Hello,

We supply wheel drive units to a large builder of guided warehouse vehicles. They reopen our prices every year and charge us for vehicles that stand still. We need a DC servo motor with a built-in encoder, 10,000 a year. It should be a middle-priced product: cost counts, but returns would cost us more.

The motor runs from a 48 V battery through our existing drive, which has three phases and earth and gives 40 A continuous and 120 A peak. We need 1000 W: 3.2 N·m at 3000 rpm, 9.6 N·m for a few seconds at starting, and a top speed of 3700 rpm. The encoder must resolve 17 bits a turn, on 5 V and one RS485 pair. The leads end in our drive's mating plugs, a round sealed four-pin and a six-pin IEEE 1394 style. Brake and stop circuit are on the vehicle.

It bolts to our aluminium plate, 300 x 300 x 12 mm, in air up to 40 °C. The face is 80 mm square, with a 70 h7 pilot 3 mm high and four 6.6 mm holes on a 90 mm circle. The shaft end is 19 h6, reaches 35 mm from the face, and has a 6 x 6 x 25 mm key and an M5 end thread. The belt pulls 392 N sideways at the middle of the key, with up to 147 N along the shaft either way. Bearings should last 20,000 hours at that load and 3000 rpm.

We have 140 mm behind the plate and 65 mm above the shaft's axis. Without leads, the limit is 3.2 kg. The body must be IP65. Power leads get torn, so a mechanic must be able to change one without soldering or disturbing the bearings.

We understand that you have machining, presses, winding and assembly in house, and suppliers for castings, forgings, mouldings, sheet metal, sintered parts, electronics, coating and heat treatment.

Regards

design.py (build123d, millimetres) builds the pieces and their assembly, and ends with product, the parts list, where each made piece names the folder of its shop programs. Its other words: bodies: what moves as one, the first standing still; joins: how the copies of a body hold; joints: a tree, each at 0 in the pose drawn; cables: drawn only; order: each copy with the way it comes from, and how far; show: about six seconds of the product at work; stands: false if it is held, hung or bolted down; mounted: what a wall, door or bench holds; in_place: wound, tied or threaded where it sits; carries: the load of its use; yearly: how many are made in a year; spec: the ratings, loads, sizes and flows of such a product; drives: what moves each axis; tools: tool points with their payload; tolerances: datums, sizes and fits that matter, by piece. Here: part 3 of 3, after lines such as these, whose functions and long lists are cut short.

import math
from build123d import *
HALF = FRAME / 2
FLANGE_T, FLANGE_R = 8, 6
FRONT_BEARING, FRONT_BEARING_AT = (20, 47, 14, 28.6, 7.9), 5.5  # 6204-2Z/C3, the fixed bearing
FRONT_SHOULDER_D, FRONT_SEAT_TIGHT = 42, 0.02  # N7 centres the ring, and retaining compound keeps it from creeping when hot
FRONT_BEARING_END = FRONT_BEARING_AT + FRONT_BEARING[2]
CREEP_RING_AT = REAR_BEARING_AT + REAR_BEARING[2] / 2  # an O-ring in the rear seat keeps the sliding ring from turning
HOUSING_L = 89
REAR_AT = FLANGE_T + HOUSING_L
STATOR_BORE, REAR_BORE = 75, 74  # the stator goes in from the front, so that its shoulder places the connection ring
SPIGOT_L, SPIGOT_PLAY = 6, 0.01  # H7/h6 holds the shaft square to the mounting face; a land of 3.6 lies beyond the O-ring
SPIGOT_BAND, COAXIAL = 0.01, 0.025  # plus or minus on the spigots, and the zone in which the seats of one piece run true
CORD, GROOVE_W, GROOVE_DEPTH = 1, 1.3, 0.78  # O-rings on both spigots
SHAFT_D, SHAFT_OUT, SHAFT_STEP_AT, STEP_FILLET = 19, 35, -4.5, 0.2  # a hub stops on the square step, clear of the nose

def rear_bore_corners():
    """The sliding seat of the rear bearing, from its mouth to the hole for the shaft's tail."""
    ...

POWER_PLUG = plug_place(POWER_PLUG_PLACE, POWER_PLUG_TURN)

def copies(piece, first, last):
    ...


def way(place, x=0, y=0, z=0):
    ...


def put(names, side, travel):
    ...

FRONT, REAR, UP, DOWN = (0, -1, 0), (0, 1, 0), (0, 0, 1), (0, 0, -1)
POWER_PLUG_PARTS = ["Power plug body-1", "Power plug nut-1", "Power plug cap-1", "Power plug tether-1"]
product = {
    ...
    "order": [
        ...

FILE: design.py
        put("Hood gasket-1", UP, 10), put("@hood", UP, 20), put(copies("Spring washer", 1, 4), UP, 10), put(copies("Hood screw", 1, 4), UP, 25),
        put("Rating label-1", (1, 0, 0), 5),
        put("Hot sign-1", (-1, 0, 0), 5),
        put(POWER_PLUG_PARTS, way(POWER_PLUG, z=1), 40), put(["Encoder plug shell-1", "Encoder plug nose-1"], UP, 40),
    ],
    "show": [
        {"move": {"shaft": 90}, "seconds": 0.8}, {"move": {"shaft": 0}, "seconds": 0.8},
        {"move": {"shaft": 1080}, "seconds": 2.4}, {"move": {"shaft": 0}, "seconds": 2},
    ],
    "tolerances": {  # spigots and seats that carry the shaft's axis from shield to shield
        "Front shield": {"features": [{"at": [0, (STATOR_BORE - SPIGOT_PLAY) / 2, FLANGE_T + SPIGOT_L / 2], "size": [-SPIGOT_BAND, SPIGOT_BAND]},
                                      {"at": [0, (FRONT_BEARING[1] - FRONT_SEAT_TIGHT) / 2, (FRONT_BEARING_AT + FRONT_BEARING_END) / 2], "position": COAXIAL}]},
        "Housing": {"features": [{"at": [0, -STATOR_BORE / 2, SPIGOT_L / 2], "size": "H7"},
                                 {"at": [0, -REAR_BORE / 2, HOUSING_L - SPIGOT_L / 2], "size": "H7", "position": COAXIAL}]},
        "Rear shield": {"features": [{"at": [0, -(REAR_BORE - SPIGOT_PLAY) / 2, -SPIGOT_L / 2], "size": [-SPIGOT_BAND, SPIGOT_BAND]},
                                     *[{"at": [0, rear_bore_corners()[1][0], CREEP_RING_AT + side * GROOVE_W - REAR_AT], "size": "JS7", "position": COAXIAL} for side in (-1, 1)]]},
    },
    "carries": [{"on": ["Shaft-1"], "newtons": 392}],
    "stands": False,
    "mounted": ["Front shield-1"],
    "spec": {
        "grams": 2800,
        "volts": 48, "watts": 1000, "ip": 65,  # IP65 is the body's; the grey plug is not sealed
        "mates": [["Front shield-1", "PCD 90"], ["Shaft-1", "M5"]],
        "loads": [{"joint": "shaft", "newton_metres": 9.6}, {"on": "Shaft-1", "newtons": 147, "way": [0, 1, 0], "at": [0, -SHAFT_OUT, HALF - 5]}],
    },
}
